**Background**

We are a start-up selling laboratory equipment to cell biologists. They want to grow cells under simulated weightlessness, without booking time at a national facility. We need a two-axis clinostat: a machine that keeps turning culture flasks about two crossing axes, so that gravity averages out. Our first machines must reach pilot laboratories soon. We expect to build 20 a year.

**Goals**

- Turn six filled flasks, with six still control flasks in the same chamber.
- Carry a rated payload of 1 kg.
- Turn endlessly about both axes, each at its own speed up to 5 rpm.
- Keep the mean acceleration at the cells at or below 0.001 g.
- Record the acceleration at the flasks during a run.
- Change flasks without tools.
- Cost about 9,000 US dollars to make.

**Constraints**

- The flask is a 12.5 cm² type with a vented cap: 82 x 43 x 26 mm, 55 g filled. Its thickness varies by 1 mm either way.
- The machine works inside a CO2 incubator with its shelves removed. The clear chamber is 490 mm wide, 520 mm deep and 660 mm high. Everything that moves must stay inside it.
- The air is at 37 °C with 5% CO2 and close to saturation, so water condenses. A run lasts up to 96 hours without a stop.
- One person lifts the machine in and out: 13 kg at most, with flasks.
- Motor power is 24 V, 30 W rated in all. The controller, its supply and the stop button stay outside, joined to the machine by one cable.

The designer's answer:

**What the flasks ask for**

Six flasks weigh 6 x 55 = 330 g, but the rating is 1 kg. The worst load is that kilogram sitting entirely in an outer flask place, 78 mm from the axes: 9.81 x 0.078 = 0.77 N m. In normal use the load is balanced, and spare places take flasks of water. At 5 rpm, 96 hours is 28,800 turns.

Turning removes gravity but adds a centrifugal part, so the cells must lie close to the crossing of the axes. Six flasks in one flat layer, two rows of three, put the far corner of a growth face about 87 mm out. Three flasks stacked on each side of a central plate, growth faces inward, bring that down to 75 mm. I stack them.

**A 528 mm machine in a 490 mm chamber**

A single arm holding the turning frame would leave one side open. Frame and cage with 1 kg aboard should weigh about 5.7 kg, or 56 N. At 175 mm from a bearing pair 9 mm apart, that is about 1,100 N on each bearing. Held at both ends, each end carries 28 N. I use two pedestals.

With a motor outside one pedestal and a slip ring outside the other, axis 1 is 528 mm long. It fits neither the chamber's width nor its depth. Laid along the diagonal of a 400 x 310 mm base, 36° off the long side, the machine is 458 mm wide.

The outermost cable loop sweeps a radius of 222.5 mm. I set the axes 270 mm above the floor, so the loop passes about 16 mm over the control flasks, which lie on a tray in the base's window.

**The turning frame and the cage**

The outer frame is 306 x 222 mm, made of 15 x 25 mm members. Cutting it from one plate would turn 78% of the plate into the opening. A casting needs a pattern, which 20 frames a year would have to pay for. The cost aim decides for four milled bars and four milled corners. The bars' tenons fit with 0.02 mm of play, which lines up the bearings. A bolted frame also lets me build the cage on the bench and close the frame round it.

The cage is an 8 mm plate between two dowelled arms, with four 8 mm tie rods and two square side frames. Its widest corners turn on a 134 mm radius inside frame faces at 138 mm. That 4 mm gap is the price of a compact frame.

Flasks slide into acetal shoes and rails. A bar with a 15 mm sponge pad closes each side, pulled down by two draw latches. The pad has 9 mm of room with nominal flasks, and 12 or 6 mm when all three are 25 or 27 mm thick, so a new pad always presses. One left squeezed to 6 mm must spring back past 12 to hold thin flasks: its lasting set after 96 hours at 37 °C must be measured, and decides how often it is replaced.

Frame, cage and pedestals are mostly anodised aluminium to save weight. The base, the sealed cans and boxes, and the shafts that come out of the joints are stainless steel because water condenses on them.

**One joint, used twice**

A motor of 35 mN m can't hold 0.77 N m directly; it is 22 times too weak. A worm gear could, but its backlash lets the frame drop each time the heavy side passes the top. I choose a size 8 strain-wave set, 100:1, rated at 2.4 N m and 4.8 N m peak. The motor then needs 7.7 mN m before losses and runs at 500 rpm. Two 15 W motors use the power allowance exactly. In use the drivers are limited to 1 N m, which is 20 N on a finger 50 mm from an axis.

The second motor could stand still and drive the cage through bevel gears in axis 1. That brings back backlash and ties the two speeds together. I let it ride on the frame instead, opposite a steel counterweight of about 175 g, 192 mm from the centre.

Both axes use the same joint, again for cost: four equal cartridges, and two each of the shafts and housings. All are turned parts. Each output shaft runs in two sealed 6902 bearings. A wave spring preloads them with about 65 N, against about 33 N of cage that turns over with 1 kg aboard: (2.4 + 1) x 9.81. The opposite joint has one bearing that can float 1.5 mm, so heat and tolerances don't load the pair.

The motor housing is only 35 mm across. A straight key therefore passes it to the screws on a 40 mm circle, and a whole drive comes out as a unit.

**Lining up axis 1**

Two pads are welded to the base, then faced and reamed in one set-up. Each pedestal is bored from its own faced foot. Dowels with 0.02 mm of play, 62 mm apart, hold the direction to 0.02 / 62, about 1 arc minute.

**Wires across two endless joints**

The controller's cable plugs into a box on the left pedestal. A 12-core harness runs through the base tubes to the right one. There a 12-way slip ring carries three motor phases, earth, two 5 V lines, ground, a home signal and two data pairs. Its circuits bear 2 A, against 1.6 A peak in the motor. Leads run in covered channels in the frame. A second slip ring serves an accelerometer at the crossing.

Each rotor has an absolute angle sensor that sends checked frames, so a brush drop-out loses a reading and no count. Each shaft that comes out of a joint has a lip seal. The housings close on O-rings, the boxes on gaskets, and the sockets that turn are potted.

**Building and servicing it**

The weldments are machined and finished first. The harness and boxes follow. Drives are greased and run in on the bench, then pushed into the pedestal and the frame. The complete cage with its two frame bars goes between the side bars, and the last two corners close the frame. Balance is trimmed with washers. For service, the covers over both drives lift off over a turn of loose cores.

**Check against the brief**

- Six turning and six still flasks: met.
- Payload 1 kg: met by the gear, at 0.77 of its 2.4 N m. The drivers' 1 N m limit leaves 0.23 N m for the drag of seals and bearings, which is to be tested.
- Endless turning at up to 5 rpm: missed in part. Gearing and slip rings allow it on both axes, but the controller must keep the two speeds at least 0.5 rpm apart, so only one axis at a time can run at 5 rpm. In runs that need 0.001 g neither can: by the formula below, 5 rpm gives the worst corner at least 0.0013 g on axis 1 and 0.0019 g on axis 2, even with the other axis almost still. Seal drag is to be tested.
- Mean acceleration of 0.001 g: to be tested, and possible only at chosen speeds. For a cell at radius r from axis 2, the part across that axis is r(ω2² + ω1²/2); the part along it is zω1². At the worst corner, r = 68.5 mm and z = 30 mm. With 3.5 rpm on axis 1 and 1.5 rpm on axis 2 this gives 0.0008 g. With both at 5 rpm it is 0.003 g: missed. Equal speeds also leave half of gravity standing across axis 2, because sin² averages 1/2: that is 0.5 g. The controller must therefore refuse speeds less than 0.5 rpm apart, whichever way the axes turn: at 0.5 rpm that half goes round in the cage once in 2 minutes and cancels. For runs that need 0.001 g it must also refuse every pair that the formula puts above it. Whether 5 rpm may be kept for runs that don't need 0.001 g is still open: the buyer must be asked before release. The path's own averaging of gravity at unequal speeds is to be tested.
- Recorded acceleration at the flasks: not shown yet. It takes measurement and calculation, and the controller's software isn't in the model yet. The accelerometer sits at the crossing of the axes, so it shows gravity but not the part that turning adds at the flasks, which reaches 0.0013 g at the worst corner with 3.5 and 1.5 rpm. The controller must work that part out for each flask place during the run and store the result with each reading. The cage's angle gives the place's angle φ from axis 1. The part is then rω2² cos φ along axis 1, r(ω1² + ω2²) sin φ across both axes, and zω1² - 2rω1ω2 cos φ along axis 2.
- Flask change without tools: met. A flask pushed by its cap can cock under the rails, so users must push the body.
- Chamber: met. The machine takes 458 mm in width, about 480 mm in depth with its cable, and 493 mm in height, against 490, 520 and 660 mm.
- Mass: not shown. The estimate is 11 to 12 kg with tray and flasks, too near 13 kg for a guess. The parts' masses must be added up before release, and the machine must be weighed.
- Motors at 24 V and 30 W: met, 2 x 15 W.
- One cable to the outside: open. A separate green earth wire also leaves the left pedestal. It must move into the controller's cable, or the buyer must agree to it.
- 96 hours in wet air: to be tested. The riding drive's cover has a port for a leak test.
- 9,000 dollars, and first machines soon: not costed, and no delivery times are known. Suppliers must be asked for both. The shared joint, the bolted frame, and laser-cut and sawn stock without moulds serve both aims.

There is no brake. Balance and gearing must hold the frame when power is cut, which is also to be tested.

design.py (build123d, millimetres) builds the pieces and their assembly, and ends with product, the parts list, where each made piece names the folder of its shop programs. Its other words: bodies: what moves as one, the first standing still; joins: how the copies of a body hold; joints: a tree, each at 0 in the pose drawn; after: joints that move first; holds_by: the pair that keeps a setting, or hand, or load; couples: gears, screws, belts and cables; followers: pushed along until they touch; cables: drawn only; order: each copy with the way it comes from, and how far; show: about six seconds of the product at work; comes_out: pulls right out; pushed: stays until it is moved on; carries: the load of its use; yearly: how many are made in a year; spec: the ratings, loads, sizes and flows of such a product; drives: what moves each axis; tools: tool points with their payload; unit: two parts of one bought reducer or screw; tolerances: datums, sizes and fits that matter, by piece. Part 1 of 4:

FILE: design.py
"""Two-axis clinostat: turns six filled culture flasks in an incubator until gravity averages out."""

import math

from build123d import *


# ---- Axes
AXIS_Z = 270  # both axes cross at this height
YAW = 36  # axis 1 lies along the diagonal of the base
TILT = 56  # outer frame, from upright
SPIN = 29  # cage, in the outer frame

# ---- Fits and threads
PITCH = {2: 0.4, 2.5: 0.45, 3: 0.5, 4: 0.7, 5: 0.8}  # ISO 261 coarse
CLEAR = {2: 2.4, 2.5: 2.9, 3: 3.4, 4: 4.5, 5: 5.5}  # ISO 273 medium
PLAY, FINE = 0.03, 0.01  # a pilot is so much under its bore; those that centre the strain-wave set are turned to fit
GLUE_GAP, PRESS = 0.06, 0.02  # a dowel's hole is reamed so much under it
LEAD = 0.4  # lead-in chamfers
GASKET_T, GASKET_GAP = 1, 0.85  # silicone gaskets, free and squeezed
RING_CORD, RING_ROOM, RING_GROOVE = 1.5, 1.2, 2  # O-rings: free, squeezed by 20%, width of the groove
# Screws in metal take sealing thread-locker, but for the thumb screw and the plugs'; the flat joints of the joint stacks take flange sealant

# ---- Cables, sized from their cores. The phases are always twisted and lie in a braid of their own, which the earth core drains.
CORE_D = 0.95  # AWG 24 in thin ETFE, 2 A, for phases and earth; 5 V and signals are twisted pairs of AWG 26, 0.8 across
MOTOR_CABLE_D = 5  # the phases in their braid (2.4) and two pairs lay up to 4, under a jacket of 0.5
HARNESS_D = 6  # the same with four pairs lays up to 4.6, under a second braid and the jacket
MOTOR_LOOM_D, HARNESS_LOOM_D = 3.5, 4  # laced cores inside the boxes: eight need 3.2, twelve 3.9
BUNDLE_D = 3.5  # a sleeve over nine at most of a slip ring's leads, 0.8 across, which need 2.9
SENSOR_LEAD_D, HOME_LEAD_D, PHASE_LEADS_D = 2.5, 1.5, 2.5  # four cores of 0.8; three of 0.45; the stator's three of 0.95
BEND = 3.1  # a cable's bend radius, in diameters

# ---- Base
PAD_D, PAD_H, PAD_X, PAD_Y = 20, 5, 178, 133  # rubber feet
BASE_L, BASE_W, BASE_H, BASE_WALL, BASE_R = 400, 310, 25, 2, 2.5
SIDE_TUBE_W, CROSS_TUBE_W = 60, 50
SIDE_TUBE_X, CROSS_TUBE_Y = (BASE_L - SIDE_TUBE_W) / 2, (BASE_W - CROSS_TUBE_W) / 2
BASE_TOP = PAD_H + BASE_H
SIDE_BOLTS, CROSS_BOLTS = [(180, -80), (165, -68)], [(132, -140), (116, -135)]  # under the right foot
SIDE_DOWEL, CROSS_DOWEL, FOOT_DOWEL_D = (177, -95), (124, -128), 5
DOWEL_RELIEF = 8  # drilled in the tubes before welding: the pad's drill and reamer run out into it, and nothing else passes a dowel's hole
HARNESS_AT, HARNESS_HOLE, BOLT_ACCESS = (152, -91), 9, 12
HAND_HOLES, HAND_HOLE_D = [(156, -89), (170, 105)], 20  # in the floor, where the harness turns
BLANK_HEAD, TRAY_NOTCH_D = 1.2, 25  # blanking grommets shut every hand hole and access hole; the tray is notched for two
# Both foot pads are faced and reamed in one set-up of the welded base, and each pedestal is bored from its faced foot and dowel holes: this lines up axis 1.
FOOT_PAD_T, FOOT_PAD_INSET, FOOT_PAD_MARGIN, FACING, DOWEL_PLAY = 3, 3, 5, 1, 0.02
TRAY_L, TRAY_W, TRAY_T = 310, 240, 1.5
TRAY_HOLE, TRAY_PITCH, TRAY_COLUMNS, TRAY_ROWS = 12, 22, 12, 11
TRAY_SIDE_SCREWS, TRAY_CROSS_SCREWS = [(148, -30), (148, 30)], [(-70, -113), (70, -113)]
RATING_L, RATING_W, RATING_T, RATING_X = 70, 36, 0.5, -43
CONTROL_X, CONTROL_Y = (-93, 21), (-68, -24.5, 19)  # control flasks on the tray

# ---- Pedestals: x outward from the column's inner face
SPAN, SKIM = 160, 0.5  # from the centre to each joint stack; its seat is faced so deep into the column after welding
COLUMN_X = SPAN + SKIM
FOOT_IN, FOOT_OUT, FOOT_W, FOOT_T = 8, 48, 110, 7
FOOT_CLIP = 18  # corner that would stand over the base's edge
COLUMN_T, COLUMN_W, COLUMN_H, COLUMN_WALL, COLUMN_R = 25, 50, 262, 3, 2
COLUMN_Z, FOOT_STACK = BASE_TOP + FOOT_PAD_T + FOOT_T, BASE_WALL + FOOT_PAD_T + FOOT_T
HEAD_Z = AXIS_Z - COLUMN_Z
HEAD_DEPTH, HEAD_CAP, HEAD_PLAY = 68, 3, 0.5  # solid block in the column's top, against its outer wall
GUSSET_H, GUSSET_T, GUSSET_TOP, GUSSET_TOE = 72, 4, 8, 14
SIDE_GUSSET_L, OUTER_GUSSET_L = 28, 22
FLANGE_W, FLANGE_H, FLANGE_T, FLANGE_BOLTS = 54, 70, 6, (36, 56)
CAN_Z, SKIM_Z = COLUMN_T + FLANGE_T, HEAD_Z - FLANGE_H / 2 - 2
MOTOR_CAN_D, MOTOR_CAN_L, RING_CAN_D, RING_CAN_L, CAN_WALL, CAN_LID_T = 49, 87, 53, 55, 1.5, 2
CAN_EDGE_R, GROMMET_HOLE = 1.5, 8
MOTOR_OUTLET_Z, MOTOR_OUTLET_ANGLE = 107, 235
RING_OUTLET_Z, RING_OUTLET_ANGLES = 52, (255, 285)
BOX_Z, BOX_L, BOX_W, BOX_H, BOX_R, BOX_LID_T = 119, 57, 40, 50, 2.5, 2
BOX_WALL, BOX_WINDOW = 3, (34, 46)
BOX_FLANGE_W, BOX_FLANGE_H, BOX_FLANGE_T, BOX_BOLTS = BOX_W, 72, 3, (30, 62)
BOX_START = COLUMN_T + GASKET_GAP + BOX_FLANGE_T
BOX_SOCKET_Z = 29.5
BOX_CABLE_Y, BOX_CABLE_HOLE, HOME_LEAD_X = -16, 10, -11.5  # holes into the column, for the harness and, beside it, the home sensor's lead
INLET_HOLE, INLET_BOLTS, INLET_Y, INLET_Z = 18, 22, -4, 33  # supply socket
FILTER_L, FILTER_W, FILTER_Y, FILTER_HOLES, FILTER_PLUG_Y = 32, 30, 5.5, 24, 11  # filter board
FILTER_WAYS, HOME_WAYS, HOME_PLUG_AT, ENCODER_WAYS, PLUG_PITCH = 12, 3, (1, 5), 8, 2  # JST PH, placed by the middle of the row of pins
EARTH_Y, EARTH_Z, BOND_Y, BOND_Z = 12, 78, -8, 128
BOX_LUG = (5, 17)  # under the right box
TIE_MOUNT_X, TIE_MOUNT_Z = 11.5, 114
HOME_1_R, HOME_2_R, HOME_HOLES, HOME_LEAD_Z, HOME_LEAD_HOLE = 48, 31, 12, 162, 5.5  # home sensors
HOME_L, HOME_H, HOME_EAR = 17, 3.6, 1.5
MAGNET_D, MAGNET_H = 6, 3  # 14 mT or more at a 3.5 mT home sensor
BOARD_T, SPACER_H = 1.6, 4

# ---- D-sub connectors, IEC 60807-3: screw distance, panel cut-out
DSUB_25, DSUB_25_CUTOUT = 47.04, (42.5, 11.4)
DSUB_9, DSUB_9_CUTOUT = 24.99, (20.5, 11.4)
DSUB_CUTOUT_R, DSUB_FLANGE_T, DSUB_REAR, JACK_POST_H, HOOD_EAR_T = 3, 2, 6, 4.5, 2
POTTING_L = 52  # the sockets that turn are in no box: resin covers their soldered backs and the ends of their leads' sleeves
HOOD_Z = DSUB_FLANGE_T + JACK_POST_H
HOOD_25_H, HOOD_9_H, BOOT_H = 32, 23, 13

# ---- Joint stack, the same on both axes: z outward along the axis
CARTRIDGE_D, SEAT_Z, STACK_FLANGE_D, CARTRIDGE_END = 32, COLUMN_T, 45, 29
STACK_PCD, STACK_ANGLE, STACK_M = 40, 90, 2.5  # three screws mount a stack; three more, between them, keep a drive together as a unit
FLANGE_BORE, FLANGE_RECESS, CAN_RING_BORE = STACK_FLANGE_D + 0.2, STACK_FLANGE_D + 2 * RING_ROOM, 44.5  # the cans centre and seal on the cartridge
SEAL_BORE, SEAL_D, SEAL_W = 17, 25, 4  # lip seal 17 x 25 x 4
BEARING_BORE, BEARING_D, BEARING_W, BEARING_Z = 15, 28, 7, 7  # 6902: stainless, sealed on both sides
BEARING_SEAT, SEAT_LIMITS = BEARING_BORE + 0.01, [-0.009, 0.009]  # 15 k7 on an output shaft: the inner rings grip it, so it can't slide in the circlip's play
SHIM_D, SHIM_T = 21, 2  # DIN 988, between a drive's inner rings
# A drive's first bearing is the fixed one: its outer ring lies between the cartridge's shoulder and a snap ring, SB 28, which stops it after 0.1.
STOP_Z, STOP_BORE, STOP_T, STOP_GROOVE, STOP_GROOVE_W, STOP_GAP = BEARING_Z + BEARING_W, 25.4, 1.2, 28.8, 1.3, 5
SECOND_BEARING_Z = BEARING_Z + BEARING_W + SHIM_T
CIRCLIP_Z, CIRCLIP_GROOVE, CIRCLIP_W, CIRCLIP_SWEEP = SECOND_BEARING_Z + BEARING_W, 14.3, 1.1, 21.5  # DIN 471, 15 x 1, over its lugs
SPRING_BORE, SPRING_D, SPRING_H = 23, 27.8, 2  # the wave spring preloads the pair with about 65 N, over twice the cage's weight; 70 N at the stop
SPRING_STRIP, SPRING_WAVES, SPRING_SUNK = 0.4, 3, 0.2  # 3.4 high when free; drawn as fitted, so much into the gear housing
IDLER_FLOAT = 1.5
HUB_Z, HUB_D, HUB_T, HUB_PILOT, HUB_PILOT_L, HUB_PCD = -7, 27, 5, 10, 3, 21
HUB_ANGLES, HUB_DOWEL_D = (60, 120, 240, 300), 3
HUB_TURN = 30  # on the cage, two of the hub's holes lie along the arm
WIRE_BORE, HOLLOW_END = 7.5, 37.5
SLEEVE_D, SLEEVE_L = 11.5, 9  # a silicone sleeve turns the slip ring's stub and seals it: it gives way to run-out and to the idler's float
FLEX_Z, FLEX_PILOT, FLEX_PCD, FLEX_BOSS = 27, 4, 8.2, 3  # size 8 strain-wave set; its boss is drilled to order, so that the screws' heads stay off the diaphragm
SPLINE_D, SPLINE_Z, SPLINE_END, SPLINE_PCD, CUP_ROOM = 30, 40.5, 45, 25.5, 21.5
GEAR_FLANGE_END, GEAR_BODY_D, GEAR_END, RATIO = 31.5, 32, 42.5, 100
WAVE_BORE, WAVE_END, WAVE_SCREW_Z, WAVE_FLAT = 3, 48, 46.5, 1
# Teeth, wave bearing and cup are packed with 1.2 g of strain-wave grease. Sealed bearings shut its chamber at both ends, and a plug shuts the set screw's access hole.
WAVE_ACCESS, WAVE_ACCESS_Z = 4.5, 45.8
GREASE_HEAD, GREASE_BEAD, GREASE_NECK = (6.5, 0.8), (5.2, 0.5), 1.75  # the plug, as fitted
MOTOR_D, MOTOR_FLANGE_END, MOTOR_END = 35, 34, 73.5  # slim, so that a straight key passes it to the stack's screws
SMALL_BORE, SMALL_D, SMALL_W, SMALL_SHOULDER = 5, 13, 4, 11  # 695, sealed on both sides
FRONT_BEARING_Z, REAR_BEARING_Z = 49.5, 67
MOTOR_WALL_Z = FRONT_BEARING_Z + SMALL_W
STATOR_D, STATOR_BORE, STATOR_Z, STATOR_L, ROTOR_D, ROTOR_BORE = 32, 18, 57, 9, 17.4, 7
COIL_BORE, COIL_D, COIL_H, COIL_GAP = 19, 28.5, 2.5, 1  # the windings' heads, at each end of the stack
SHIELD_BOSS_Z, SHIELD_BOSS_D, SHIELD_Z, SHIELD_BACK = 66.5, 16.5, STATOR_Z + STATOR_L + COIL_H + COIL_GAP, 74.5
SHIELD_SCREW_Z, SHIELD_SCREW_ANGLES = 71.5, (45, 135, 225, 315)
ROTOR_END, ENCODER_Z, ENCODER_MAGNET, ENCODER_HOLES, ENCODER_PLUG_Y = 74, SHIELD_BACK + SPACER_H, (4, 2), 26, 11.5
PHASE_HOLE, PHASE_R = 5.5, 12
MOUNT_END, MOUNT_NOTCH_Z, MOUNT_BORE, MOUNT_RING_BORE = 39, 35.5, 23.5, 24
RING_D, RING_L, RING_FLANGE_D, RING_FLANGE_T, RING_PCD, RING_ANGLE = 22, 26, 44.5, 2.4, 35, 30  # capsule slip ring
RING_STUB_D, RING_STUB_L = 7.8, 9

# ---- Outer frame: members have z = 0 on their outer face
FRAME_X, FRAME_Z, MEMBER_W, MEMBER_T = SPAN + HUB_Z, 111, 25, 15
CORNER_LEG, CORNER_R, CORNER_EDGE_R = 32, 11, 1.5  # the inner radius is 10 over the guard
WINDOW, WINDOW_AT, WINDOW_DEPTHS = 14, 11.5, (17, 6)
COLLAR_L, COLLAR_PROUD, COLLAR_BLEND = 6, 1, 5
# A tenon is its joint's pilot: its back, its shoulder and its finish-milled flanks place each member within 0.02, which lines up both pairs of bearings.
TENON_L, TENON_W, TENON_DROP, TENON_PLAY, SLOT_L = 12, 20, 4, 0.02, 16
TENON_LEAD, TENON_LEAD_FROM, SLOT_LEAD = 0.5, 3, (3.5, 1.3)  # lead-ins: along the tenon's back, and at the slot's mouth
CORNER_SCREW_AT, CORNER_SCREW_PITCH = 7, 14
LID_T, WEB_T, CHANNEL_W, THROAT_W, THROAT_WEB, POCKET_R = 1, 5, 14, 8, 6, 3.5  # cable channels
MEMBER_BODY = MEMBER_T - LID_T
SIDE_HALF, DRIVE_HALF = FRAME_Z - CORNER_LEG, FRAME_X - CORNER_LEG
HUB_POCKET, HUB_WINDOW = (30, 18), 14
LID_SCREW_Y, SIDE_LID_SCREWS, SHORT_LID_SCREWS = 9.75, (25, 62), (58, 108)
CHANNEL_START, SHORT_LID_START, LID_LEAD_X, CHANNEL_Z = 45, 43, 52, 11.8
GUARD_LAPS, GUARD_SCREW_AT, GUARD_SCREW_PITCH = (7.5, 4), 3.5, 14  # a bent guard shuts each corner toward the cage and laps over both lids
SEAT_L, SEAT_W, SEAT_T, SEAT_TAPER, SEAT_BOLTS, SEAT_CHAMFER = 78, 50, 6, 11, (56, 30), 2
BALANCE_SCREWS = (87, 14)  # beside each seat plate; washers under them trim the frame's balance
FRAME_SOCKET_X = 81
STACK_2 = FRAME_Z + SEAT_T - SEAT_Z  # where the joint stack starts on axis 2
COVER_D, COVER_Z, COVER_STEP, CAP_D, COVER_END, COVER_WALL, COVER_END_WALL = 64, 37.5, 71, 48, 94, 1.5, 2
COVER_SCREW_Z, COVER_SCREW_ANGLES, CAP_SCREW_Z, COVER_GROMMET_HOLE = 45, (45, 135, 225, 315), 82, 11
COVER_BASE_BORE, COVER_BASE_FOOT, COVER_BASE_FLOOR, COVER_BASE_END = 45.5, 53, 35.5, 54
PLUG_NOTCH_D, PLUG_NOTCH_X = 10, 15  # lets the cover's base pass the grease plug
COVER_SEAT = COVER_D - 2 * COVER_WALL - 0.1
COVER_RING_BORE, COVER_RING_Z, CAP_WALL, CAP_WALL_Z = 56, 51.5, 3, 79.8
COVER_LAND, COVER_CONE = 59, (48, 50.2)  # the cover seals in a bore 2 smaller than its mouth, so its screw holes pass clear of the O-ring
TIE_Z, TIE_W, TIE_T, TIE_ANGLE, TIE_SPREAD = 54, 4, 1.2, 83, 27
WEIGHT_BOX_L, WEIGHT_BOX_W, WEIGHT_BOX_WALL, WEIGHT_LID_T = 70, 50, 2, 3
PILLAR_L, WEIGHT_L, WEIGHT_W, WEIGHT_T, WEIGHT_HOLE = 70, 64, 40, 10, 10
WEIGHT_TRIM_D, WEIGHT_TRIM_PITCH = 12, 34  # two holes trim it to the riding drive's weight
WEIGHT_BOX_H = PILLAR_L + WEIGHT_T - 0.6  # a guard, not a seal: it hangs from its lid, clear of the seat plate

# ---- Cage: x along the tie rods, z along axis 2
CAGE_Z, ARM_L, ARM_W, ARM_T = STACK_2 + HUB_Z, 250, 16, 14
BAR_W, BAR_Y, STAGE_SCREW_Y = 18, 116, 97
INNER_Z = CAGE_Z - ARM_T
# Two dowels place each arm on the stage, so that the hubs' pilots are in line within 0.05.
CAGE_DOWEL_Y, CAGE_DOWEL_D, CAGE_DOWEL_L, CAGE_DOWEL_PROUD, DOWEL_ROOM = 91, 3, 12, 5.5, 1.2
DOWEL_SLOT = 1  # an arm's second dowel lies in a slot, so much longer than wide, which takes up the error in their distance
ROD_D, ROD_L, ROD_AT, ROD_THREAD = 8, 184, 78, 10
SIDE_FRAME, SIDE_FRAME_BAR, SIDE_FRAME_T = 170, 10, 4
CROSS_BAR_W, CROSS_BAR_T, CROSS_SCREW_PITCH = 18, 10, 9
FLARE_W, FLARE_FROM, FLARE_TO, FLARE_R, FLARE_SCREWS = 40, 67, 79, 5, 30  # the cross bars widen where the side frames are screwed to them
GUIDE_PIN_D, GUIDE_PIN_L, GUIDE_PIN_DEPTH = 4, 22, 4.5  # fast in the clamp bar: 11.5 of each is in its hole when the pad first touches
GUIDE_HOLE, GUIDE_HOLE_DEPTH = GUIDE_PIN_D + 0.6, 14.5
CROSS_BAR_Y = (SIDE_FRAME - CROSS_BAR_T) / 2
STAGE_Y, STAGE_Z, STAGE_T, STAGE_EAR = SIDE_FRAME / 2 - CROSS_BAR_T, 48, 8, 106
RACK_L, RACK_W, RACK_T = 144, 92, 5  # the racks' plates
RACK_X = STAGE_T / 2 + SPACER_H + RACK_T
RACK_SCREWS = [(60, 40), (-60, 40), (50, -40), (-50, -40)]
FLASK_L, FLASK_W, FLASK_T, FLASK_TAPER, FLASK_SHOULDER, FLASK_CANT = 59, 43, 26, 41, 26, 8
FLASK_Z, FLASKS_A_SIDE = -30, 3
PLASTIC_T, RAIL_T, RAIL_L = 6, 8, 76
RAIL_Y, RAIL_W, RAIL_Z, RAIL_ROOT, RAIL_EAR, RAIL_SCREWS = 17.8, 8, 24, 22, 18, (4, 17)
GUIDE_Y, GUIDE_W, GUIDE_Z, GUIDE_SCREWS, GUIDE_NOTCH = 45, 29.5, 10, (6, 21), (51, 28, 8)
SHOE_W, SHOE_RIM, SHOE_STRAP, SHOE_SLOT, SHOE_SCREW_Y, POCKET_W = 58, 4, 18, 11, 25, FLASK_W + 0.6
RACK_LEAD = 3  # lead-in for the flasks, on the shoes' beds and rims and on the rails
# A rack always runs full: spare places take flasks of water, which also keep the cage in balance.
CLAMP_X, CLAMP_T, CLAMP_END_T, CLAMP_TAPER = ROD_L / 2 + SIDE_FRAME_T, 8, 4, (70, 84)  # the clamp bar seats on the side frame
KEEPER_END, KEEPER_W, KEEPER_ROOT, KEEPER_Z, KEEPER_SLOT, KEEPER_FLOOR = 89, 12, 82, 1.5, 2, 2.5  # a slotted tongue at each end
CLAMP_PAD_L, CLAMP_PAD_W, CLAMP_PAD_T, CLAMP_POCKET = 140, 14, 15, 4  # soft sponge, squeezed to 9 (about 30 N); to 12 or 6 by flasks 25 or 27 thick
CLAMP_PAD_SUNK = 3.5  # drawn at its free thickness, so much into the bar and the rest into the flask
LATCH_X, LATCH_H, LATCH_W, LATCH_T, LATCH_L, LATCH_SCREWS = 85, 4, 13, 1.2, 23, (-12.5, -19.5)
# Shut, the bail pulls along a line 1.1 under the lever's pin, 11 degrees past dead centre, so the load holds the lever on its base.
BAIL_PIN, BAIL_WIRE, BAIL_W, BAIL_BOW = (-8, 3.7), 1.5, 15.5, 4.5
BAIL_STRETCH = 0.3  # the bowed wire is so much shorter than it sits: it pulls with about 70 N, with or without flasks
BAIL_SHIFT = 0.15  # it is drawn unstretched: so far off its slot's floor, and by both these sizes into the lever's holes
BLOCK_T, BLOCK_L, BLOCK_H, BLOCK_Y, BLOCK_Z, BLOCK_POCKET = 18, 22.5, 34, -51, 65, 15
BLOCK_SOCKET_X, BLOCK_SCREWS_Y, BLOCK_CABLE_D, BLOCK_CABLE_Y, BLOCK_BUSH_L = 10, (-62.5, -69), 5.5, -11, 4
TRIM_T, TRIM_L, TRIM_H = 12, 16, 30  # balances the socket block
SENSOR_L, SENSOR_W, SENSOR_HOLES = 38, 26, 30  # accelerometer board
CASE_L, CASE_W, CASE_H, CASE_R, CASE_ROOM, CASE_DEPTH, CASE_SCREW_PITCH = 62, 39, 12.5, 8, (41, 33, 3.5), 11, 52  # its sealed case
CASE_WALL, CASE_OUTLET_X, CASE_OUTLET_Z, CASE_OUTLET_D = (CASE_W - CASE_ROOM[1]) / 2, 8, 6.7, 5.5

TOP, BOTTOM = (Align.CENTER, Align.CENTER, Align.MAX), (Align.CENTER, Align.CENTER, Align.MIN)


# ---- Features
def polar(r, angle, z=0):
    return r * math.cos(math.radians(angle)), r * math.sin(math.radians(angle)), z


def corners(length, width):
    return [(sx * length / 2, sy * width / 2) for sx, sy in ((1, 1), (-1, -1), (1, -1), (-1, 1))]


def circle(pcd, count, start=0):
    return [polar(pcd / 2, start + k * 360 / count)[:2] for k in range(count)]


def radial(r, angle, z):
    """The plane that touches a cylinder of radius r; its x lies along the cylinder's axis."""
    return Plane(origin=polar(r, angle, z), x_dir=(0, 0, 1), z_dir=polar(1, angle))


def holes(plane, points, d, depth, lead=0.0):
    """Plain holes down from a plane. A reamed or bored one has a lead-in."""
    with Locations(plane), Locations(*points):
        Cylinder(d / 2, depth, align=TOP, mode=Mode.SUBTRACT)
        if lead:
            Cone(d / 2, d / 2 + lead, lead, align=TOP, mode=Mode.SUBTRACT)


def tapped(plane, points, m, depth):
    """Blind threads, drilled three pitches deeper."""
    holes(plane, points, m, depth)
    holes(plane, points, m - PITCH[m], depth + 3 * PITCH[m])


def pocket(plane, points, length, width, r, depth):
    with BuildSketch(plane) as outline:
        with Locations(*points):
            RectangleRounded(length, width, r)
    extrude(outline.sketch, -depth, mode=Mode.SUBTRACT)


def half_section(*points):
    """The half section of a round piece, from (diameter, z) or (diameter, z, chamfer)."""
    with BuildSketch(Plane.XZ) as section:
        Polygon(*[(p[0] / 2, p[1]) for p in points], align=None)
        for d, z, size in (p for p in points if len(p) == 3):
            chamfer(section.vertices().sort_by_distance((d / 2, z, 0))[0], size)
    return section.sketch


def box_section(plane, width, height, wall, r):
    with BuildSketch(plane) as section:
        RectangleRounded(width, height, r)
        if r > wall:
            RectangleRounded(width - 2 * wall, height - 2 * wall, r - wall, mode=Mode.SUBTRACT)
        else:
            Rectangle(width - 2 * wall, height - 2 * wall, mode=Mode.SUBTRACT)
    return section.sketch


def level(z):
    return Plane.XY.offset(z)


def underside(z):
    """The plane at z seen from below: x stays, y turns round."""
    return Plane(origin=(0, 0, z), x_dir=(1, 0, 0), z_dir=(0, 0, -1))


CENTRE = [(0, 0)]
STACK_HOLES, UNIT_HOLES = circle(STACK_PCD, 3, STACK_ANGLE), circle(STACK_PCD, 3, STACK_ANGLE + 180)
HUB_HOLES = [polar(HUB_PCD / 2, a)[:2] for a in HUB_ANGLES]
HUB_DOWEL = (0, HUB_PCD / 2)
SPLINE_HOLES = circle(SPLINE_PCD, 4, 45)
ENCODER_SCREWS = [(s * ENCODER_HOLES / 2, 0) for s in (1, -1)]
RING_HOLES = circle(RING_PCD, 3, RING_ANGLE)


# ---- Base
def base_tube(plan, section, length, bolts, dowel, tray_screws, harness=None, hand_holes=()):
    with BuildPart() as tube:
        extrude(section, length / 2, both=True)
        with BuildSketch():
            Polygon(*plan, align=None)
        extrude(amount=BASE_H, both=True, mode=Mode.INTERSECT)
        top, floor = level(BASE_H / 2), underside(-BASE_H / 2)
        holes(top, bolts, CLEAR[5], BASE_WALL)
        holes(top, [dowel], DOWEL_RELIEF, BASE_WALL)
        holes(floor, [(x, -y) for x, y in bolts], BOLT_ACCESS, BASE_WALL)
        holes(floor, [(x, -y) for x, y in tray_screws], 2, BASE_WALL)
        if harness:
            holes(top, [harness], HARNESS_HOLE, BASE_WALL)
            holes(floor, [(x, -y) for x, y in hand_holes], HAND_HOLE_D, BASE_WALL)
    return tube.part


def make_side_tube():
    own = lambda p: (p[0] - SIDE_TUBE_X, p[1])
    w, long, short = SIDE_TUBE_W / 2, BASE_W / 2, BASE_W / 2 - CROSS_TUBE_W
    section = box_section(Plane.XZ, SIDE_TUBE_W, BASE_H, BASE_WALL, BASE_R)
    return base_tube([(w, -long), (w, long), (-w, short), (-w, -short)], section, BASE_W,
                     [own(p) for p in SIDE_BOLTS], own(SIDE_DOWEL), [own(p) for p in TRAY_SIDE_SCREWS], own(HARNESS_AT), [own(p) for p in HAND_HOLES])


def make_cross_tube():
    own = lambda p: (p[0], p[1] + CROSS_TUBE_Y)
    w, long, short = CROSS_TUBE_W / 2, BASE_L / 2, BASE_L / 2 - SIDE_TUBE_W
    section = box_section(Plane.YZ, CROSS_TUBE_W, BASE_H, BASE_WALL, BASE_R)
    return base_tube([(-long, -w), (long, -w), (short, w), (-short, w)], section, BASE_L,
                     [own(p) for p in CROSS_BOLTS], own(CROSS_DOWEL), [own(p) for p in TRAY_CROSS_SCREWS])


TRAY_SCREWS = [(s * x, s * y) for s in (1, -1) for x, y in TRAY_SIDE_SCREWS + TRAY_CROSS_SCREWS]
TRAY_NOTCHES = [(s * HAND_HOLES[0][0], s * HAND_HOLES[0][1]) for s in (1, -1)]


def make_tray():
    row = TRAY_PITCH * math.sin(math.radians(60))
    with BuildPart() as tray:
        with BuildSketch():
            RectangleRounded(TRAY_L, TRAY_W, 5)
            with GridLocations(TRAY_PITCH, 2 * row, TRAY_COLUMNS, TRAY_ROWS // 2 + 1):
                Circle(TRAY_HOLE / 2, mode=Mode.SUBTRACT)
            with GridLocations(TRAY_PITCH, 2 * row, TRAY_COLUMNS + 1, TRAY_ROWS // 2):
                Circle(TRAY_HOLE / 2, mode=Mode.SUBTRACT)
            with Locations(*TRAY_SCREWS):
                Circle(CLEAR[2] / 2, mode=Mode.SUBTRACT)
            with Locations(*TRAY_NOTCHES):
                Circle(TRAY_NOTCH_D / 2, mode=Mode.SUBTRACT)
        extrude(amount=TRAY_T)
    return tray.part


def make_rating_plate():
    with BuildPart() as plate:
        with BuildSketch():
            RectangleRounded(RATING_L, RATING_W, 3)
        extrude(amount=RATING_T)
    return plate.part


# ---- Pedestals
def on_foot(point):
    """A point of the base, measured from the right column's inner face."""
    p = Vector(*point).rotate(Axis.Z, YAW)
    return p.X - COLUMN_X, p.Y


FOOT_BOLTS, FOOT_DOWELS = [on_foot(p) for p in SIDE_BOLTS + CROSS_BOLTS], [on_foot(SIDE_DOWEL), on_foot(CROSS_DOWEL)]


def foot_outline(inset):
    with BuildSketch() as outline:
        with Locations(((FOOT_OUT - FOOT_IN) / 2, 0)):
            Rectangle(FOOT_IN + FOOT_OUT - 2 * inset, FOOT_W - 2 * inset)
        chamfer(outline.vertices().sort_by_distance((FOOT_OUT, -FOOT_W / 2, 0))[0], FOOT_CLIP + inset)
    return outline.sketch


def make_foot_plate():
    with BuildPart() as foot:
        with BuildSketch() as outline:
            add(foot_outline(0))
            fillet(outline.vertices(), 2)
        extrude(amount=FOOT_T)
        holes(level(FOOT_T), FOOT_BOLTS, 5, FOOT_T)
        holes(level(FOOT_T), [on_foot(HARNESS_AT)], HARNESS_HOLE, FOOT_T)
        holes(underside(0), [(x, -y) for x, y in FOOT_DOWELS], FOOT_DOWEL_D - PRESS, FOOT_T, LEAD)
    return foot.part


def make_foot_pad():
    """Lies under the foot, across the base's mitre, and keeps clear of the base's window."""
    with BuildPart() as pad:
        with BuildSketch() as outline:
            add(foot_outline(FOOT_PAD_INSET))
            with Locations((-COLUMN_X, 0)):
                Rectangle(BASE_L - 2 * (SIDE_TUBE_W - FOOT_PAD_MARGIN), BASE_W - 2 * (CROSS_TUBE_W - FOOT_PAD_MARGIN), rotation=YAW, mode=Mode.SUBTRACT)
            fillet(outline.vertices(), 3)
        extrude(amount=FOOT_PAD_T)
        holes(level(FOOT_PAD_T), FOOT_BOLTS, CLEAR[5], FOOT_PAD_T)
        holes(level(FOOT_PAD_T), [on_foot(HARNESS_AT)], HARNESS_HOLE, FOOT_PAD_T)
        holes(level(FOOT_PAD_T), FOOT_DOWELS, FOOT_DOWEL_D + DOWEL_PLAY, FOOT_PAD_T, 0.3)
    return pad.part


def outer_face(z):
    """The column's outer face about the height z: x across, y up."""
    return Plane(origin=(COLUMN_T, 0, z), x_dir=(0, 1, 0), z_dir=(1, 0, 0))


def inner_face(z):
    return Plane(origin=(0, 0, z), x_dir=(0, -1, 0), z_dir=(-1, 0, 0))


FILTER_SCREWS = [(s * FILTER_HOLES / 2, FILTER_Y) for s in (1, -1)]


def column(ring_side):
    with BuildPart() as tube:
        extrude(box_section(Plane(origin=(COLUMN_T / 2, 0, 0)), COLUMN_T, COLUMN_W, COLUMN_WALL, COLUMN_R), COLUMN_H)
        head, box = outer_face(HEAD_Z), outer_face(BOX_Z)
        with Locations((COLUMN_T, 0, SKIM_Z)):
            Box(2 * SKIM, COLUMN_W, COLUMN_H, align=BOTTOM, mode=Mode.SUBTRACT)
        holes(head, CENTRE, CARTRIDGE_D + 1, COLUMN_T)
        holes(head, STACK_HOLES, CLEAR[STACK_M], COLUMN_WALL)
        holes(head, corners(*FLANGE_BOLTS), CLEAR[4], COLUMN_WALL)
        holes(box, corners(*BOX_BOLTS) + FILTER_SCREWS, 3, COLUMN_WALL)
        holes(box, [(0, BOX_CABLE_Y)], BOX_CABLE_HOLE, COLUMN_WALL)
        if ring_side:
            holes(inner_face(HEAD_Z - HOME_1_R), [(0, s * HOME_HOLES / 2) for s in (1, -1)], 2, COLUMN_WALL)
            holes(inner_face(HOME_LEAD_Z), CENTRE, HOME_LEAD_HOLE, COLUMN_WALL)
            holes(box, [(HOME_LEAD_X, BOX_CABLE_Y)], HOME_LEAD_HOLE, COLUMN_WALL)
            holes(inner_face(BOND_Z), [(-BOND_Y, 0)], 3, COLUMN_WALL)
        else:
            holes(outer_face(EARTH_Z), [(EARTH_Y, 0)], 3, COLUMN_WALL)
    return tube.part


def make_motor_column():
    return column(False)


def make_ring_column():
    return column(True)


def make_head_block():
    """Carries the cartridge; z lies along axis 1, y is up. It is welded round its cap, and the seam is dressed flush."""
    thick, cap = COLUMN_T - 2 * COLUMN_WALL - HEAD_PLAY, COLUMN_H - HEAD_Z
    with BuildPart() as block:
        with Locations((0, cap - HEAD_DEPTH / 2)):
            Box(COLUMN_W - 2 * COLUMN_WALL - HEAD_PLAY, HEAD_DEPTH, thick)
        with Locations((0, cap + HEAD_CAP / 2, -SKIM)):
            Box(COLUMN_W - 1, HEAD_CAP, COLUMN_T - 1)
        holes(level(thick / 2), CENTRE, CARTRIDGE_D, thick, LEAD)
        tapped(level(thick / 2), STACK_HOLES, STACK_M, 10)
        tapped(level(thick / 2), corners(*FLANGE_BOLTS), 4, 10)
    return block.part


def gusset(length):
    with BuildPart() as plate:
        with BuildSketch():
            Polygon((0, 0), (length, 0), (length, GUSSET_TOE), (GUSSET_TOP, GUSSET_H), (0, GUSSET_H), align=None)
        extrude(amount=GUSSET_T / 2, both=True)
    return plate.part


def make_side_gusset():
    return gusset(SIDE_GUSSET_L)


def make_outer_gusset():
    return gusset(OUTER_GUSSET_L)


def make_can_flange():
    with BuildPart() as flange:
        with BuildSketch():
            RectangleRounded(FLANGE_W, FLANGE_H, 2)
            Circle(FLANGE_BORE / 2, mode=Mode.SUBTRACT)
        extrude(amount=FLANGE_T)
        holes(underside(0), CENTRE, FLANGE_RECESS, RING_GROOVE, 0.3)
        holes(level(FLANGE_T), corners(*FLANGE_BOLTS), CLEAR[4], FLANGE_T)
    return flange.part


def can_tube(d, length, outlet_z, angles):
    with BuildPart() as tube:
        with BuildSketch():
            Circle(d / 2)
            Circle(d / 2 - CAN_WALL, mode=Mode.SUBTRACT)
        extrude(amount=length)
        for angle in angles:
            holes(radial(d / 2, angle, outlet_z - CAN_Z), CENTRE, GROMMET_HOLE, 2 * CAN_WALL)
    return tube.part


def make_motor_can():
    return can_tube(MOTOR_CAN_D, MOTOR_CAN_L, MOTOR_OUTLET_Z, [MOTOR_OUTLET_ANGLE])


def make_ring_can():
    return can_tube(RING_CAN_D, RING_CAN_L, RING_OUTLET_Z, RING_OUTLET_ANGLES)


def can_lid(d):
    with BuildPart() as lid:
        Cylinder(d / 2, CAN_LID_T, align=BOTTOM)
        fillet(lid.edges().sort_by(Axis.Z)[-1], CAN_EDGE_R)
    return lid.part


def make_motor_can_lid():
    return can_lid(MOTOR_CAN_D)


def make_ring_can_lid():
    return can_lid(RING_CAN_D)


def box_flange(thickness):
    with BuildPart() as flange:
        with BuildSketch():
            RectangleRounded(BOX_FLANGE_W, BOX_FLANGE_H, 3)
            RectangleRounded(*BOX_WINDOW, 1, mode=Mode.SUBTRACT)
        extrude(amount=thickness)
        holes(level(thickness), corners(*BOX_BOLTS), CLEAR[3], thickness)
    return flange.part


def make_box_flange():
    return box_flange(BOX_FLANGE_T)


def make_box_gasket():
    return box_flange(GASKET_T)


BOX_TOP = Plane(origin=(0, BOX_H / 2, BOX_SOCKET_Z), x_dir=(0, 0, 1), z_dir=(0, 1, 0))
BOX_BOTTOM = Plane(origin=(BOX_LUG[0], -BOX_H / 2, BOX_LUG[1]), x_dir=(-1, 0, 0), z_dir=(0, -1, 0))
BOX_BACK = Plane(origin=(-BOX_W / 2, INLET_Y, INLET_Z), x_dir=(0, 0, 1), z_dir=(-1, 0, 0))


def jack_posts(distance):
    return [(distance / 2, 0), (-distance / 2, 0)]


def box_tube(inlet):
    with BuildPart() as tube:
        extrude(box_section(Plane.XY, BOX_W, BOX_H, BOX_WALL, BOX_R), BOX_L)
        pocket(BOX_TOP, CENTRE, *DSUB_25_CUTOUT, DSUB_CUTOUT_R, BOX_WALL)
        holes(BOX_TOP, jack_posts(DSUB_25), 3, BOX_WALL)
        if inlet:
            holes(BOX_BACK, CENTRE, INLET_HOLE, BOX_WALL)
            holes(BOX_BACK, corners(INLET_BOLTS, INLET_BOLTS), 3, BOX_WALL)
        else:
            holes(BOX_BOTTOM, CENTRE, 3, BOX_WALL)
    return tube.part


def make_supply_box():
    return box_tube(True)


def make_ring_box():
    return box_tube(False)


def make_box_lid():
    with BuildPart() as lid:
        with BuildSketch():
            RectangleRounded(BOX_W, BOX_H, BOX_R)
        extrude(amount=BOX_LID_T)
    return lid.part


# ---- Joint stack
def make_cartridge():
    pilot, groove_end = CARTRIDGE_D - PLAY, STOP_Z + STOP_GROOVE_W
    with BuildPart() as cartridge:
        revolve(half_section((SEAL_D, 0, LEAD), (pilot, 0, LEAD), (pilot, SEAT_Z), (STACK_FLANGE_D, SEAT_Z, LEAD), (STACK_FLANGE_D, CARTRIDGE_END, LEAD),
                             (BEARING_D, CARTRIDGE_END, LEAD), (BEARING_D, groove_end), (STOP_GROOVE, groove_end), (STOP_GROOVE, STOP_Z), (BEARING_D, STOP_Z),
                             (BEARING_D, BEARING_Z), (SEAL_D, BEARING_Z)), Axis.Z)
        holes(level(CARTRIDGE_END), STACK_HOLES, CLEAR[STACK_M], CARTRIDGE_END - SEAT_Z)
        holes(level(CARTRIDGE_END), UNIT_HOLES, STACK_M, CARTRIDGE_END - SEAT_Z)
    return cartridge.part


def shaft_outside(shoulder):
    """From the pilot over hub, seal land and bearing seat to the circlip groove."""
    pilot, seat = HUB_PILOT - PLAY, BEARING_SEAT
    return [(pilot, HUB_Z - HUB_PILOT_L, 0.3), (pilot, HUB_Z), (HUB_D, HUB_Z, 0.3), (HUB_D, HUB_Z + HUB_T, 0.3), (SEAL_BORE, HUB_Z + HUB_T),
            (SEAL_BORE, shoulder, LEAD), (seat, shoulder), (seat, CIRCLIP_Z), (CIRCLIP_GROOVE, CIRCLIP_Z), (CIRCLIP_GROOVE, CIRCLIP_Z + CIRCLIP_W),
            (BEARING_BORE - PLAY, CIRCLIP_Z + CIRCLIP_W)]


def hub_holes():
    holes(underside(HUB_Z), HUB_HOLES, 3, HUB_T)
    holes(underside(HUB_Z), [(0, -HUB_PCD / 2)], HUB_DOWEL_D, HUB_T, 0.3)


def make_output_shaft():
    pilot, end = FLEX_PILOT - FINE, FLEX_Z + 2
    with BuildPart() as shaft:
        revolve(half_section((0, HUB_Z - HUB_PILOT_L), *shaft_outside(BEARING_Z), (BEARING_BORE - PLAY, FLEX_Z, LEAD), (pilot, FLEX_Z), (pilot, end, 0.3), (0, end)), Axis.Z)
        hub_holes()
        tapped(level(FLEX_Z), circle(FLEX_PCD, 6), 2, 4.5)
    return shaft.part


def make_hollow_shaft():
    floor = HOLLOW_END - SLEEVE_L
    with BuildPart() as shaft:
        revolve(half_section((WIRE_BORE, HUB_Z - HUB_PILOT_L, 0.3), *shaft_outside(SECOND_BEARING_Z), (BEARING_BORE - PLAY, HOLLOW_END, LEAD),
                             (SLEEVE_D, HOLLOW_END, LEAD), (SLEEVE_D, floor), (WIRE_BORE, floor)), Axis.Z)
        hub_holes()
    return shaft.part


def make_gear_housing():
    """Its spigot ends short of the circlip and presses the wave spring."""
    pilot, start, body = BEARING_D - FINE, CIRCLIP_Z + SPRING_H, GEAR_BODY_D - FINE
    with BuildPart() as housing:
        revolve(half_section((CUP_ROOM, start, LEAD), (pilot, start, LEAD), (pilot, CARTRIDGE_END), (STACK_FLANGE_D, CARTRIDGE_END, LEAD),
                             (STACK_FLANGE_D, GEAR_FLANGE_END, LEAD), (body, GEAR_FLANGE_END), (body, GEAR_END, 0.3),
                             (SPLINE_D, GEAR_END, 0.3), (SPLINE_D, SPLINE_Z), (CUP_ROOM, SPLINE_Z)), Axis.Z)
        holes(level(GEAR_FLANGE_END), STACK_HOLES + UNIT_HOLES, CLEAR[STACK_M], GEAR_FLANGE_END - CARTRIDGE_END)
        tapped(level(SPLINE_Z), SPLINE_HOLES, 2, 6.5)
    return housing.part


def make_motor_housing():
    """Its bell slides over the gear housing, which centres it."""
    body, hub_room, ledge = MOTOR_D - PLAY, WAVE_END + 0.5, COIL_D + 2 * COIL_GAP
    with BuildPart() as housing:
        revolve(half_section((GEAR_BODY_D, GEAR_FLANGE_END, LEAD), (STACK_FLANGE_D, GEAR_FLANGE_END, LEAD), (STACK_FLANGE_D, MOTOR_FLANGE_END, LEAD),
                             (body, MOTOR_FLANGE_END), (body, MOTOR_END, 0.3), (STATOR_D, MOTOR_END, 0.3), (STATOR_D, STATOR_Z), (ledge, STATOR_Z),
                             (ledge, MOTOR_WALL_Z), (SMALL_D, MOTOR_WALL_Z, 0.3), (SMALL_D, FRONT_BEARING_Z), (SMALL_SHOULDER, FRONT_BEARING_Z),
                             (SMALL_SHOULDER, hub_room), (GEAR_BODY_D, hub_room)), Axis.Z)
        holes(level(MOTOR_FLANGE_END), STACK_HOLES + UNIT_HOLES, CLEAR[STACK_M], MOTOR_FLANGE_END - GEAR_FLANGE_END)
        holes(radial(MOTOR_D / 2, 0, WAVE_ACCESS_Z), CENTRE, WAVE_ACCESS, 3)  # for the wave generator's set screw, then for the grease plug
        for angle in SHIELD_SCREW_ANGLES:
            holes(radial(MOTOR_D / 2, angle, SHIELD_SCREW_Z), CENTRE, 2.2, 3)
    return housing.part


def make_end_shield():
    """The bearing's boss reaches inside the windings' heads."""
    pilot, seat_end, rim = STATOR_D - PLAY, REAR_BEARING_Z + SMALL_W + 0.2, MOTOR_D - PLAY
    with BuildPart() as shield:
        revolve(half_section((SMALL_D, SHIELD_BOSS_Z, 0.3), (SHIELD_BOSS_D, SHIELD_BOSS_Z, 0.3), (SHIELD_BOSS_D, SHIELD_Z), (pilot, SHIELD_Z, 0.3), (pilot, MOTOR_END),
                             (rim, MOTOR_END), (rim, SHIELD_BACK, 0.3), (SMALL_SHOULDER, SHIELD_BACK), (SMALL_SHOULDER, seat_end), (SMALL_D, seat_end)), Axis.Z)
        holes(level(SHIELD_BACK), ENCODER_SCREWS, 3, SHIELD_BACK - SHIELD_Z)
        holes(level(SHIELD_BACK), [(0, -PHASE_R)], PHASE_HOLE, SHIELD_BACK - SHIELD_Z)
        for angle in SHIELD_SCREW_ANGLES:
            tapped(radial(STATOR_D / 2, angle, SHIELD_SCREW_Z), CENTRE, 2, 4.5)
    return shield.part


def make_rotor_shaft():
    nose, seat, core, start = WAVE_BORE - FINE, SMALL_BORE + 0.005, ROTOR_BORE - GLUE_GAP, SPLINE_Z + 1  # the seats are k5
    with BuildPart() as shaft:
        revolve(half_section((0, start), (nose, start, 0.3), (nose, WAVE_END), (seat, WAVE_END, 0.3), (seat, MOTOR_WALL_Z), (ROTOR_BORE, MOTOR_WALL_Z),
                             (ROTOR_BORE, MOTOR_WALL_Z + 1), (ROTOR_BORE + 2, MOTOR_WALL_Z + 1), (ROTOR_BORE + 2, STATOR_Z), (core, STATOR_Z),
                             (core, REAR_BEARING_Z, 0.3), (seat, REAR_BEARING_Z), (seat, ROTOR_END, 0.3), (0, ROTOR_END)), Axis.Z)
        with Locations((WAVE_FLAT, 0, start)):
            Box(WAVE_BORE, WAVE_BORE, WAVE_END - start - 0.3, align=(Align.MIN, Align.CENTER, Align.MIN), mode=Mode.SUBTRACT)
    return shaft.part


def make_ring_mount():
    """Closed all round; an O-ring seals it under the slip ring's flange."""
    pilot, start, recess = BEARING_D - PLAY, CIRCLIP_Z + IDLER_FLOAT, MOUNT_RING_BORE + 2 * RING_CORD
    with BuildPart() as mount:
        revolve(half_section((MOUNT_BORE, start, LEAD), (pilot, start, LEAD), (pilot, CARTRIDGE_END), (STACK_FLANGE_D, CARTRIDGE_END, LEAD),
                             (STACK_FLANGE_D, MOUNT_END, LEAD), (recess, MOUNT_END), (recess, MOUNT_END - RING_ROOM), (MOUNT_BORE, MOUNT_END - RING_ROOM)), Axis.Z)
        with BuildSketch(level(MOUNT_END)):
            with PolarLocations(STACK_PCD / 2 + 3, 3, STACK_ANGLE):
                SlotCenterToCenter(6, 6.5)
        extrude(amount=MOUNT_NOTCH_Z - MOUNT_END, mode=Mode.SUBTRACT)
        holes(level(MOUNT_NOTCH_Z), STACK_HOLES, CLEAR[STACK_M], MOUNT_NOTCH_Z - CARTRIDGE_END)
        tapped(level(MOUNT_END), RING_HOLES, 3, 6.5)
    return mount.part

def make_encoder_board():
    with BuildPart() as board:
        Cylinder(MOTOR_D / 2, BOARD_T, align=BOTTOM)
        holes(level(BOARD_T), ENCODER_SCREWS, 3.2, BOARD_T)
    return board.part


def plain_board(length, width, pitch):
    with BuildPart() as board:
        with BuildSketch():
            RectangleRounded(length, width, 2)
        extrude(amount=BOARD_T)
        holes(level(BOARD_T), [(pitch / 2, 0), (-pitch / 2, 0)], 3.2, BOARD_T)
    return board.part


def make_filter_board():
    return plain_board(FILTER_L, FILTER_W, FILTER_HOLES)


def make_sensor_board():
    return plain_board(SENSOR_L, SENSOR_W, SENSOR_HOLES)


# ---- Outer frame
def tenon_screws(half):
    return corners(2 * (half + CORNER_SCREW_AT), CORNER_SCREW_PITCH)


def member_plan(half, seat):
    """A member seen from outside: bar, collars and, in the middle, the swelling under a seat plate."""
    w, blend = MEMBER_W / 2, math.sqrt(COLLAR_BLEND**2 - (COLLAR_BLEND - COLLAR_PROUD) ** 2)
    with BuildSketch() as plan:
        Rectangle(2 * half, MEMBER_W)
        with GridLocations(2 * half - COLLAR_L - blend, 0, 2, 1):
            Rectangle(COLLAR_L + blend, MEMBER_W + 2 * COLLAR_PROUD)
        with GridLocations(2 * (half - COLLAR_L - blend), 2 * (w + COLLAR_BLEND), 2, 2):
            Circle(COLLAR_BLEND, mode=Mode.SUBTRACT)
        if seat:
            x, y = SEAT_L / 2, SEAT_W / 2
            Polygon((x + SEAT_TAPER, -w), (x + SEAT_TAPER, w), (x, y), (-x, y), (-x - SEAT_TAPER, w), (-x - SEAT_TAPER, -w), (-x, -y), (x, -y), align=None)
            fillet([v for v in plan.vertices() if abs(abs(v.X) - x - SEAT_TAPER) < 0.01], 6)
    return plan.sketch


def member(half, seat):
    """What the four members share: collars, tenons and the cable's throat through each tenon."""
    width = TENON_W - TENON_PLAY
    with BuildPart() as bar:
        extrude(Pos(0, 0, -MEMBER_BODY) * member_plan(half, seat), MEMBER_BODY + COLLAR_PROUD, dir=(0, 0, 1))
        Box(2 * (half - COLLAR_L), 2 * SEAT_W, COLLAR_PROUD, align=BOTTOM, mode=Mode.SUBTRACT)
        with BuildSketch(level(-MEMBER_BODY)) as tenons:
            RectangleRounded(2 * (half + TENON_L), width, 2)
            with GridLocations(2 * half - 1, 0, 2, 1):
                Rectangle(1, MEMBER_W + 2 * COLLAR_PROUD)
            fillet([v for v in tenons.vertices() if abs(abs(v.X) - half) < 0.01 and abs(abs(v.Y) - width / 2) < 0.01], 1.6)
        extrude(amount=MEMBER_BODY - TENON_DROP)
        with Locations(*[(s * (half + 4), 0, -THROAT_WEB) for s in (1, -1)]):
            Box(2 * TENON_L + 12, THROAT_W, MEMBER_BODY, align=TOP, mode=Mode.SUBTRACT)
        for s in (1, -1):
            with BuildSketch(Plane.YZ.offset(s * (half + TENON_LEAD_FROM))):
                with Locations((width / 2, -TENON_DROP), (-width / 2, -TENON_DROP)):
                    RegularPolygon(TENON_LEAD, 4)
            extrude(amount=s * TENON_L, mode=Mode.SUBTRACT)
        tapped(level(-TENON_DROP), tenon_screws(half), 3, 7)
    return bar.part


SIDE_LID_HOLES = [(s * x, s * t * LID_SCREW_Y) for s in (1, -1) for x, t in zip(SIDE_LID_SCREWS, (1, -1))]
SHORT_LID_HOLES = [(x, t * LID_SCREW_Y) for x, t in zip(SHORT_LID_SCREWS, (1, -1))]
GUARD_HOLES = [(DRIVE_HALF - GUARD_SCREW_AT, s * GUARD_SCREW_PITCH / 2) for s in (1, -1)]
CHANNEL_END = COLLAR_L + 2  # from the joint


def make_side_member():
    inside = underside(-MEMBER_BODY)
    with BuildPart() as bar:
        add(member(SIDE_HALF, False))
        pocket(inside, CENTRE, 2 * (SIDE_HALF - CHANNEL_END), CHANNEL_W, POCKET_R, MEMBER_BODY - WEB_T)
        pocket(inside, CENTRE, *HUB_POCKET, POCKET_R, MEMBER_BODY - WEB_T)
        tapped(inside, SIDE_LID_HOLES, 2.5, 6)
        holes(level(0), CENTRE, HUB_PILOT, WEB_T, LEAD)
        holes(level(0), [(y, x) for x, y in HUB_HOLES], CLEAR[3], WEB_T)
        holes(level(0), [HUB_DOWEL[::-1]], HUB_DOWEL_D + 0.05, WEB_T)
        holes(level(0), [(-HOME_1_R, 0)], MAGNET_D + 0.1, MAGNET_H)
    return bar.part


def make_drive_member():
    inside, end = underside(-MEMBER_BODY), DRIVE_HALF - CHANNEL_END
    with BuildPart() as bar:
        add(member(DRIVE_HALF, True))
        pocket(inside, [(s * (CHANNEL_START + end) / 2, 0) for s in (1, -1)], end - CHANNEL_START, CHANNEL_W, POCKET_R, MEMBER_BODY - WEB_T)
        pocket(level(0), [(FRAME_SOCKET_X, 0)], *DSUB_25_CUTOUT, DSUB_CUTOUT_R, WEB_T)
        holes(level(0), [(FRAME_SOCKET_X + x, y) for x, y in jack_posts(DSUB_25)], 3, WEB_T)
        holes(level(0), CENTRE, CARTRIDGE_D, MEMBER_BODY, LEAD)
        tapped(level(0), corners(*SEAT_BOLTS), 4, 9)
        tapped(level(0), corners(*BALANCE_SCREWS), 3, 7)
        tapped(inside, [(s * x, s * y) for s in (1, -1) for x, y in SHORT_LID_HOLES + GUARD_HOLES], 2.5, 6)
        tapped(inside, [(HOME_2_R + s * HOME_HOLES / 2, 0) for s in (1, -1)], 2, 5.5)
    return bar.part


CORNER_FACES = (Plane(origin=(0, 0, 0), x_dir=(-1, 0, 0), z_dir=(0, 0, 1)), Plane(origin=(0, 0, 0), x_dir=(0, 0, -1), z_dir=(1, 0, 0)))


def make_frame_corner():
    """Its outer edge lies along y; the legs run toward -x and -z."""
    mouth = [(0, TENON_W / 2 + SLOT_LEAD[1]), (-SLOT_LEAD[0], TENON_W / 2)]
    with BuildPart() as corner:
        with BuildSketch(Plane.XZ) as outline:
            Polygon((0, 0), (-CORNER_LEG, 0), (-CORNER_LEG, -MEMBER_T), (-MEMBER_T, -MEMBER_T), (-MEMBER_T, -CORNER_LEG), (0, -CORNER_LEG), align=None)
            fillet(outline.vertices().sort_by_distance((-MEMBER_T, -MEMBER_T, 0))[0], CORNER_R)
            fillet(outline.vertices().sort_by_distance((0, 0, 0))[0], CORNER_EDGE_R)
        extrude(amount=MEMBER_W / 2, both=True)
        for face, depth in zip(CORNER_FACES, WINDOW_DEPTHS):
            pocket(face, [(WINDOW_AT, 0)], WINDOW, WINDOW, 3, depth)
            holes(face, [(CORNER_LEG - CORNER_SCREW_AT, s * CORNER_SCREW_PITCH / 2) for s in (1, -1)], CLEAR[3], TENON_DROP)
            with BuildSketch(face.offset(-TENON_DROP)):
                with Locations((CORNER_LEG, 0)):
                    RectangleRounded(2 * SLOT_L, TENON_W, POCKET_R)
                    Polygon(*mouth, *[(x, -y) for x, y in reversed(mouth)], align=None)
            extrude(amount=-CORNER_LEG, mode=Mode.SUBTRACT)
    return corner.part


GUARD_ENDS = [CORNER_LEG + lap for lap in GUARD_LAPS]
GUARD_SCREWS = [(x - FRAME_X, y) for x, y in GUARD_HOLES]


def make_corner_guard():
    """Lies in the corner's inner radius, and keeps the leads from the cage."""
    back, face, (x, z) = -MEMBER_T, -MEMBER_T - LID_T, GUARD_ENDS
    with BuildPart() as guard:
        with BuildSketch(Plane.XZ) as section:
            Polygon((back, back), (-x, back), (-x, face), (face, face), (face, -z), (back, -z), align=None)
            fillet(section.vertices().sort_by_distance((face, face, 0))[0], CORNER_R - LID_T)
            fillet(section.vertices().sort_by_distance((back, back, 0))[0], CORNER_R)
        extrude(amount=MEMBER_W / 2, both=True)
        holes(level(back), GUARD_SCREWS, CLEAR[2.5], LID_T)
    return guard.part


def make_side_lid():
    with BuildPart() as lid:
        with BuildSketch():
            RectangleRounded(2 * SIDE_HALF - 1, MEMBER_W, 1)
            Circle(HUB_WINDOW / 2, mode=Mode.SUBTRACT)
        extrude(amount=LID_T)
        holes(level(LID_T), SIDE_LID_HOLES, CLEAR[2.5], LID_T)
    return lid.part


def make_short_lid():
    end = DRIVE_HALF - 0.5
    with BuildPart() as lid:
        with BuildSketch():
            with Locations(((SHORT_LID_START + end) / 2, 0)):
                RectangleRounded(end - SHORT_LID_START, MEMBER_W, 1)
            with Locations((LID_LEAD_X - 2, 0)):
                SlotOverall(9, 3, mode=Mode.SUBTRACT)  # for the home sensor's lead
        extrude(amount=LID_T)
        holes(level(LID_T), SHORT_LID_HOLES + GUARD_HOLES, CLEAR[2.5], LID_T)
    return lid.part


def make_seat_plate():
    with BuildPart() as plate:
        with BuildSketch():
            RectangleRounded(SEAT_L, SEAT_W, 1.5)
        extrude(amount=SEAT_T)
        with BuildSketch(Plane.XZ):
            with Locations((SEAT_L / 2, SEAT_T), (-SEAT_L / 2, SEAT_T)):
                RegularPolygon(SEAT_CHAMFER, 4)
        extrude(amount=SEAT_W, both=True, mode=Mode.SUBTRACT)
        holes(level(SEAT_T), CENTRE, CARTRIDGE_D, SEAT_T, LEAD)
        holes(level(SEAT_T), STACK_HOLES, STACK_M, SEAT_T)
        holes(level(SEAT_T), corners(*SEAT_BOLTS), CLEAR[4], SEAT_T)
    return plate.part


def make_cover_base():
    """The cover's screws lie outside the O-ring, so their holes are blind."""
    seat, land, groove, half, step = COVER_SEAT, COVER_LAND - 0.1, COVER_LAND - 2 * RING_ROOM, RING_GROOVE / 2, COVER_CONE[0] - 0.2
    with BuildPart() as base:
        revolve(half_section((MOTOR_D, MOTOR_FLANGE_END, 0.3), (COVER_BASE_FOOT, MOTOR_FLANGE_END, LEAD), (COVER_BASE_FOOT, COVER_Z - 1.5),
                             (COVER_D, COVER_Z - 1.5, LEAD), (COVER_D, COVER_Z), (seat, COVER_Z), (seat, step, LEAD), (land, step), (land, COVER_RING_Z - half),
                             (groove, COVER_RING_Z - half), (groove, COVER_RING_Z + half), (land, COVER_RING_Z + half), (land, COVER_BASE_END, 0.8),
                             (COVER_BASE_BORE, COVER_BASE_END, LEAD), (COVER_BASE_BORE, COVER_BASE_FLOOR), (MOTOR_D, COVER_BASE_FLOOR)), Axis.Z)
        holes(level(COVER_BASE_FLOOR), STACK_HOLES + UNIT_HOLES, CLEAR[STACK_M], COVER_BASE_FLOOR - MOTOR_FLANGE_END)
        holes(level(COVER_BASE_FLOOR), [(PLUG_NOTCH_X, 0)], PLUG_NOTCH_D, COVER_BASE_FLOOR - MOTOR_FLANGE_END)
        for angle in COVER_SCREW_ANGLES:
            tapped(radial(seat / 2, angle, COVER_SCREW_Z), CENTRE, 3, 4.3)
    return base.part
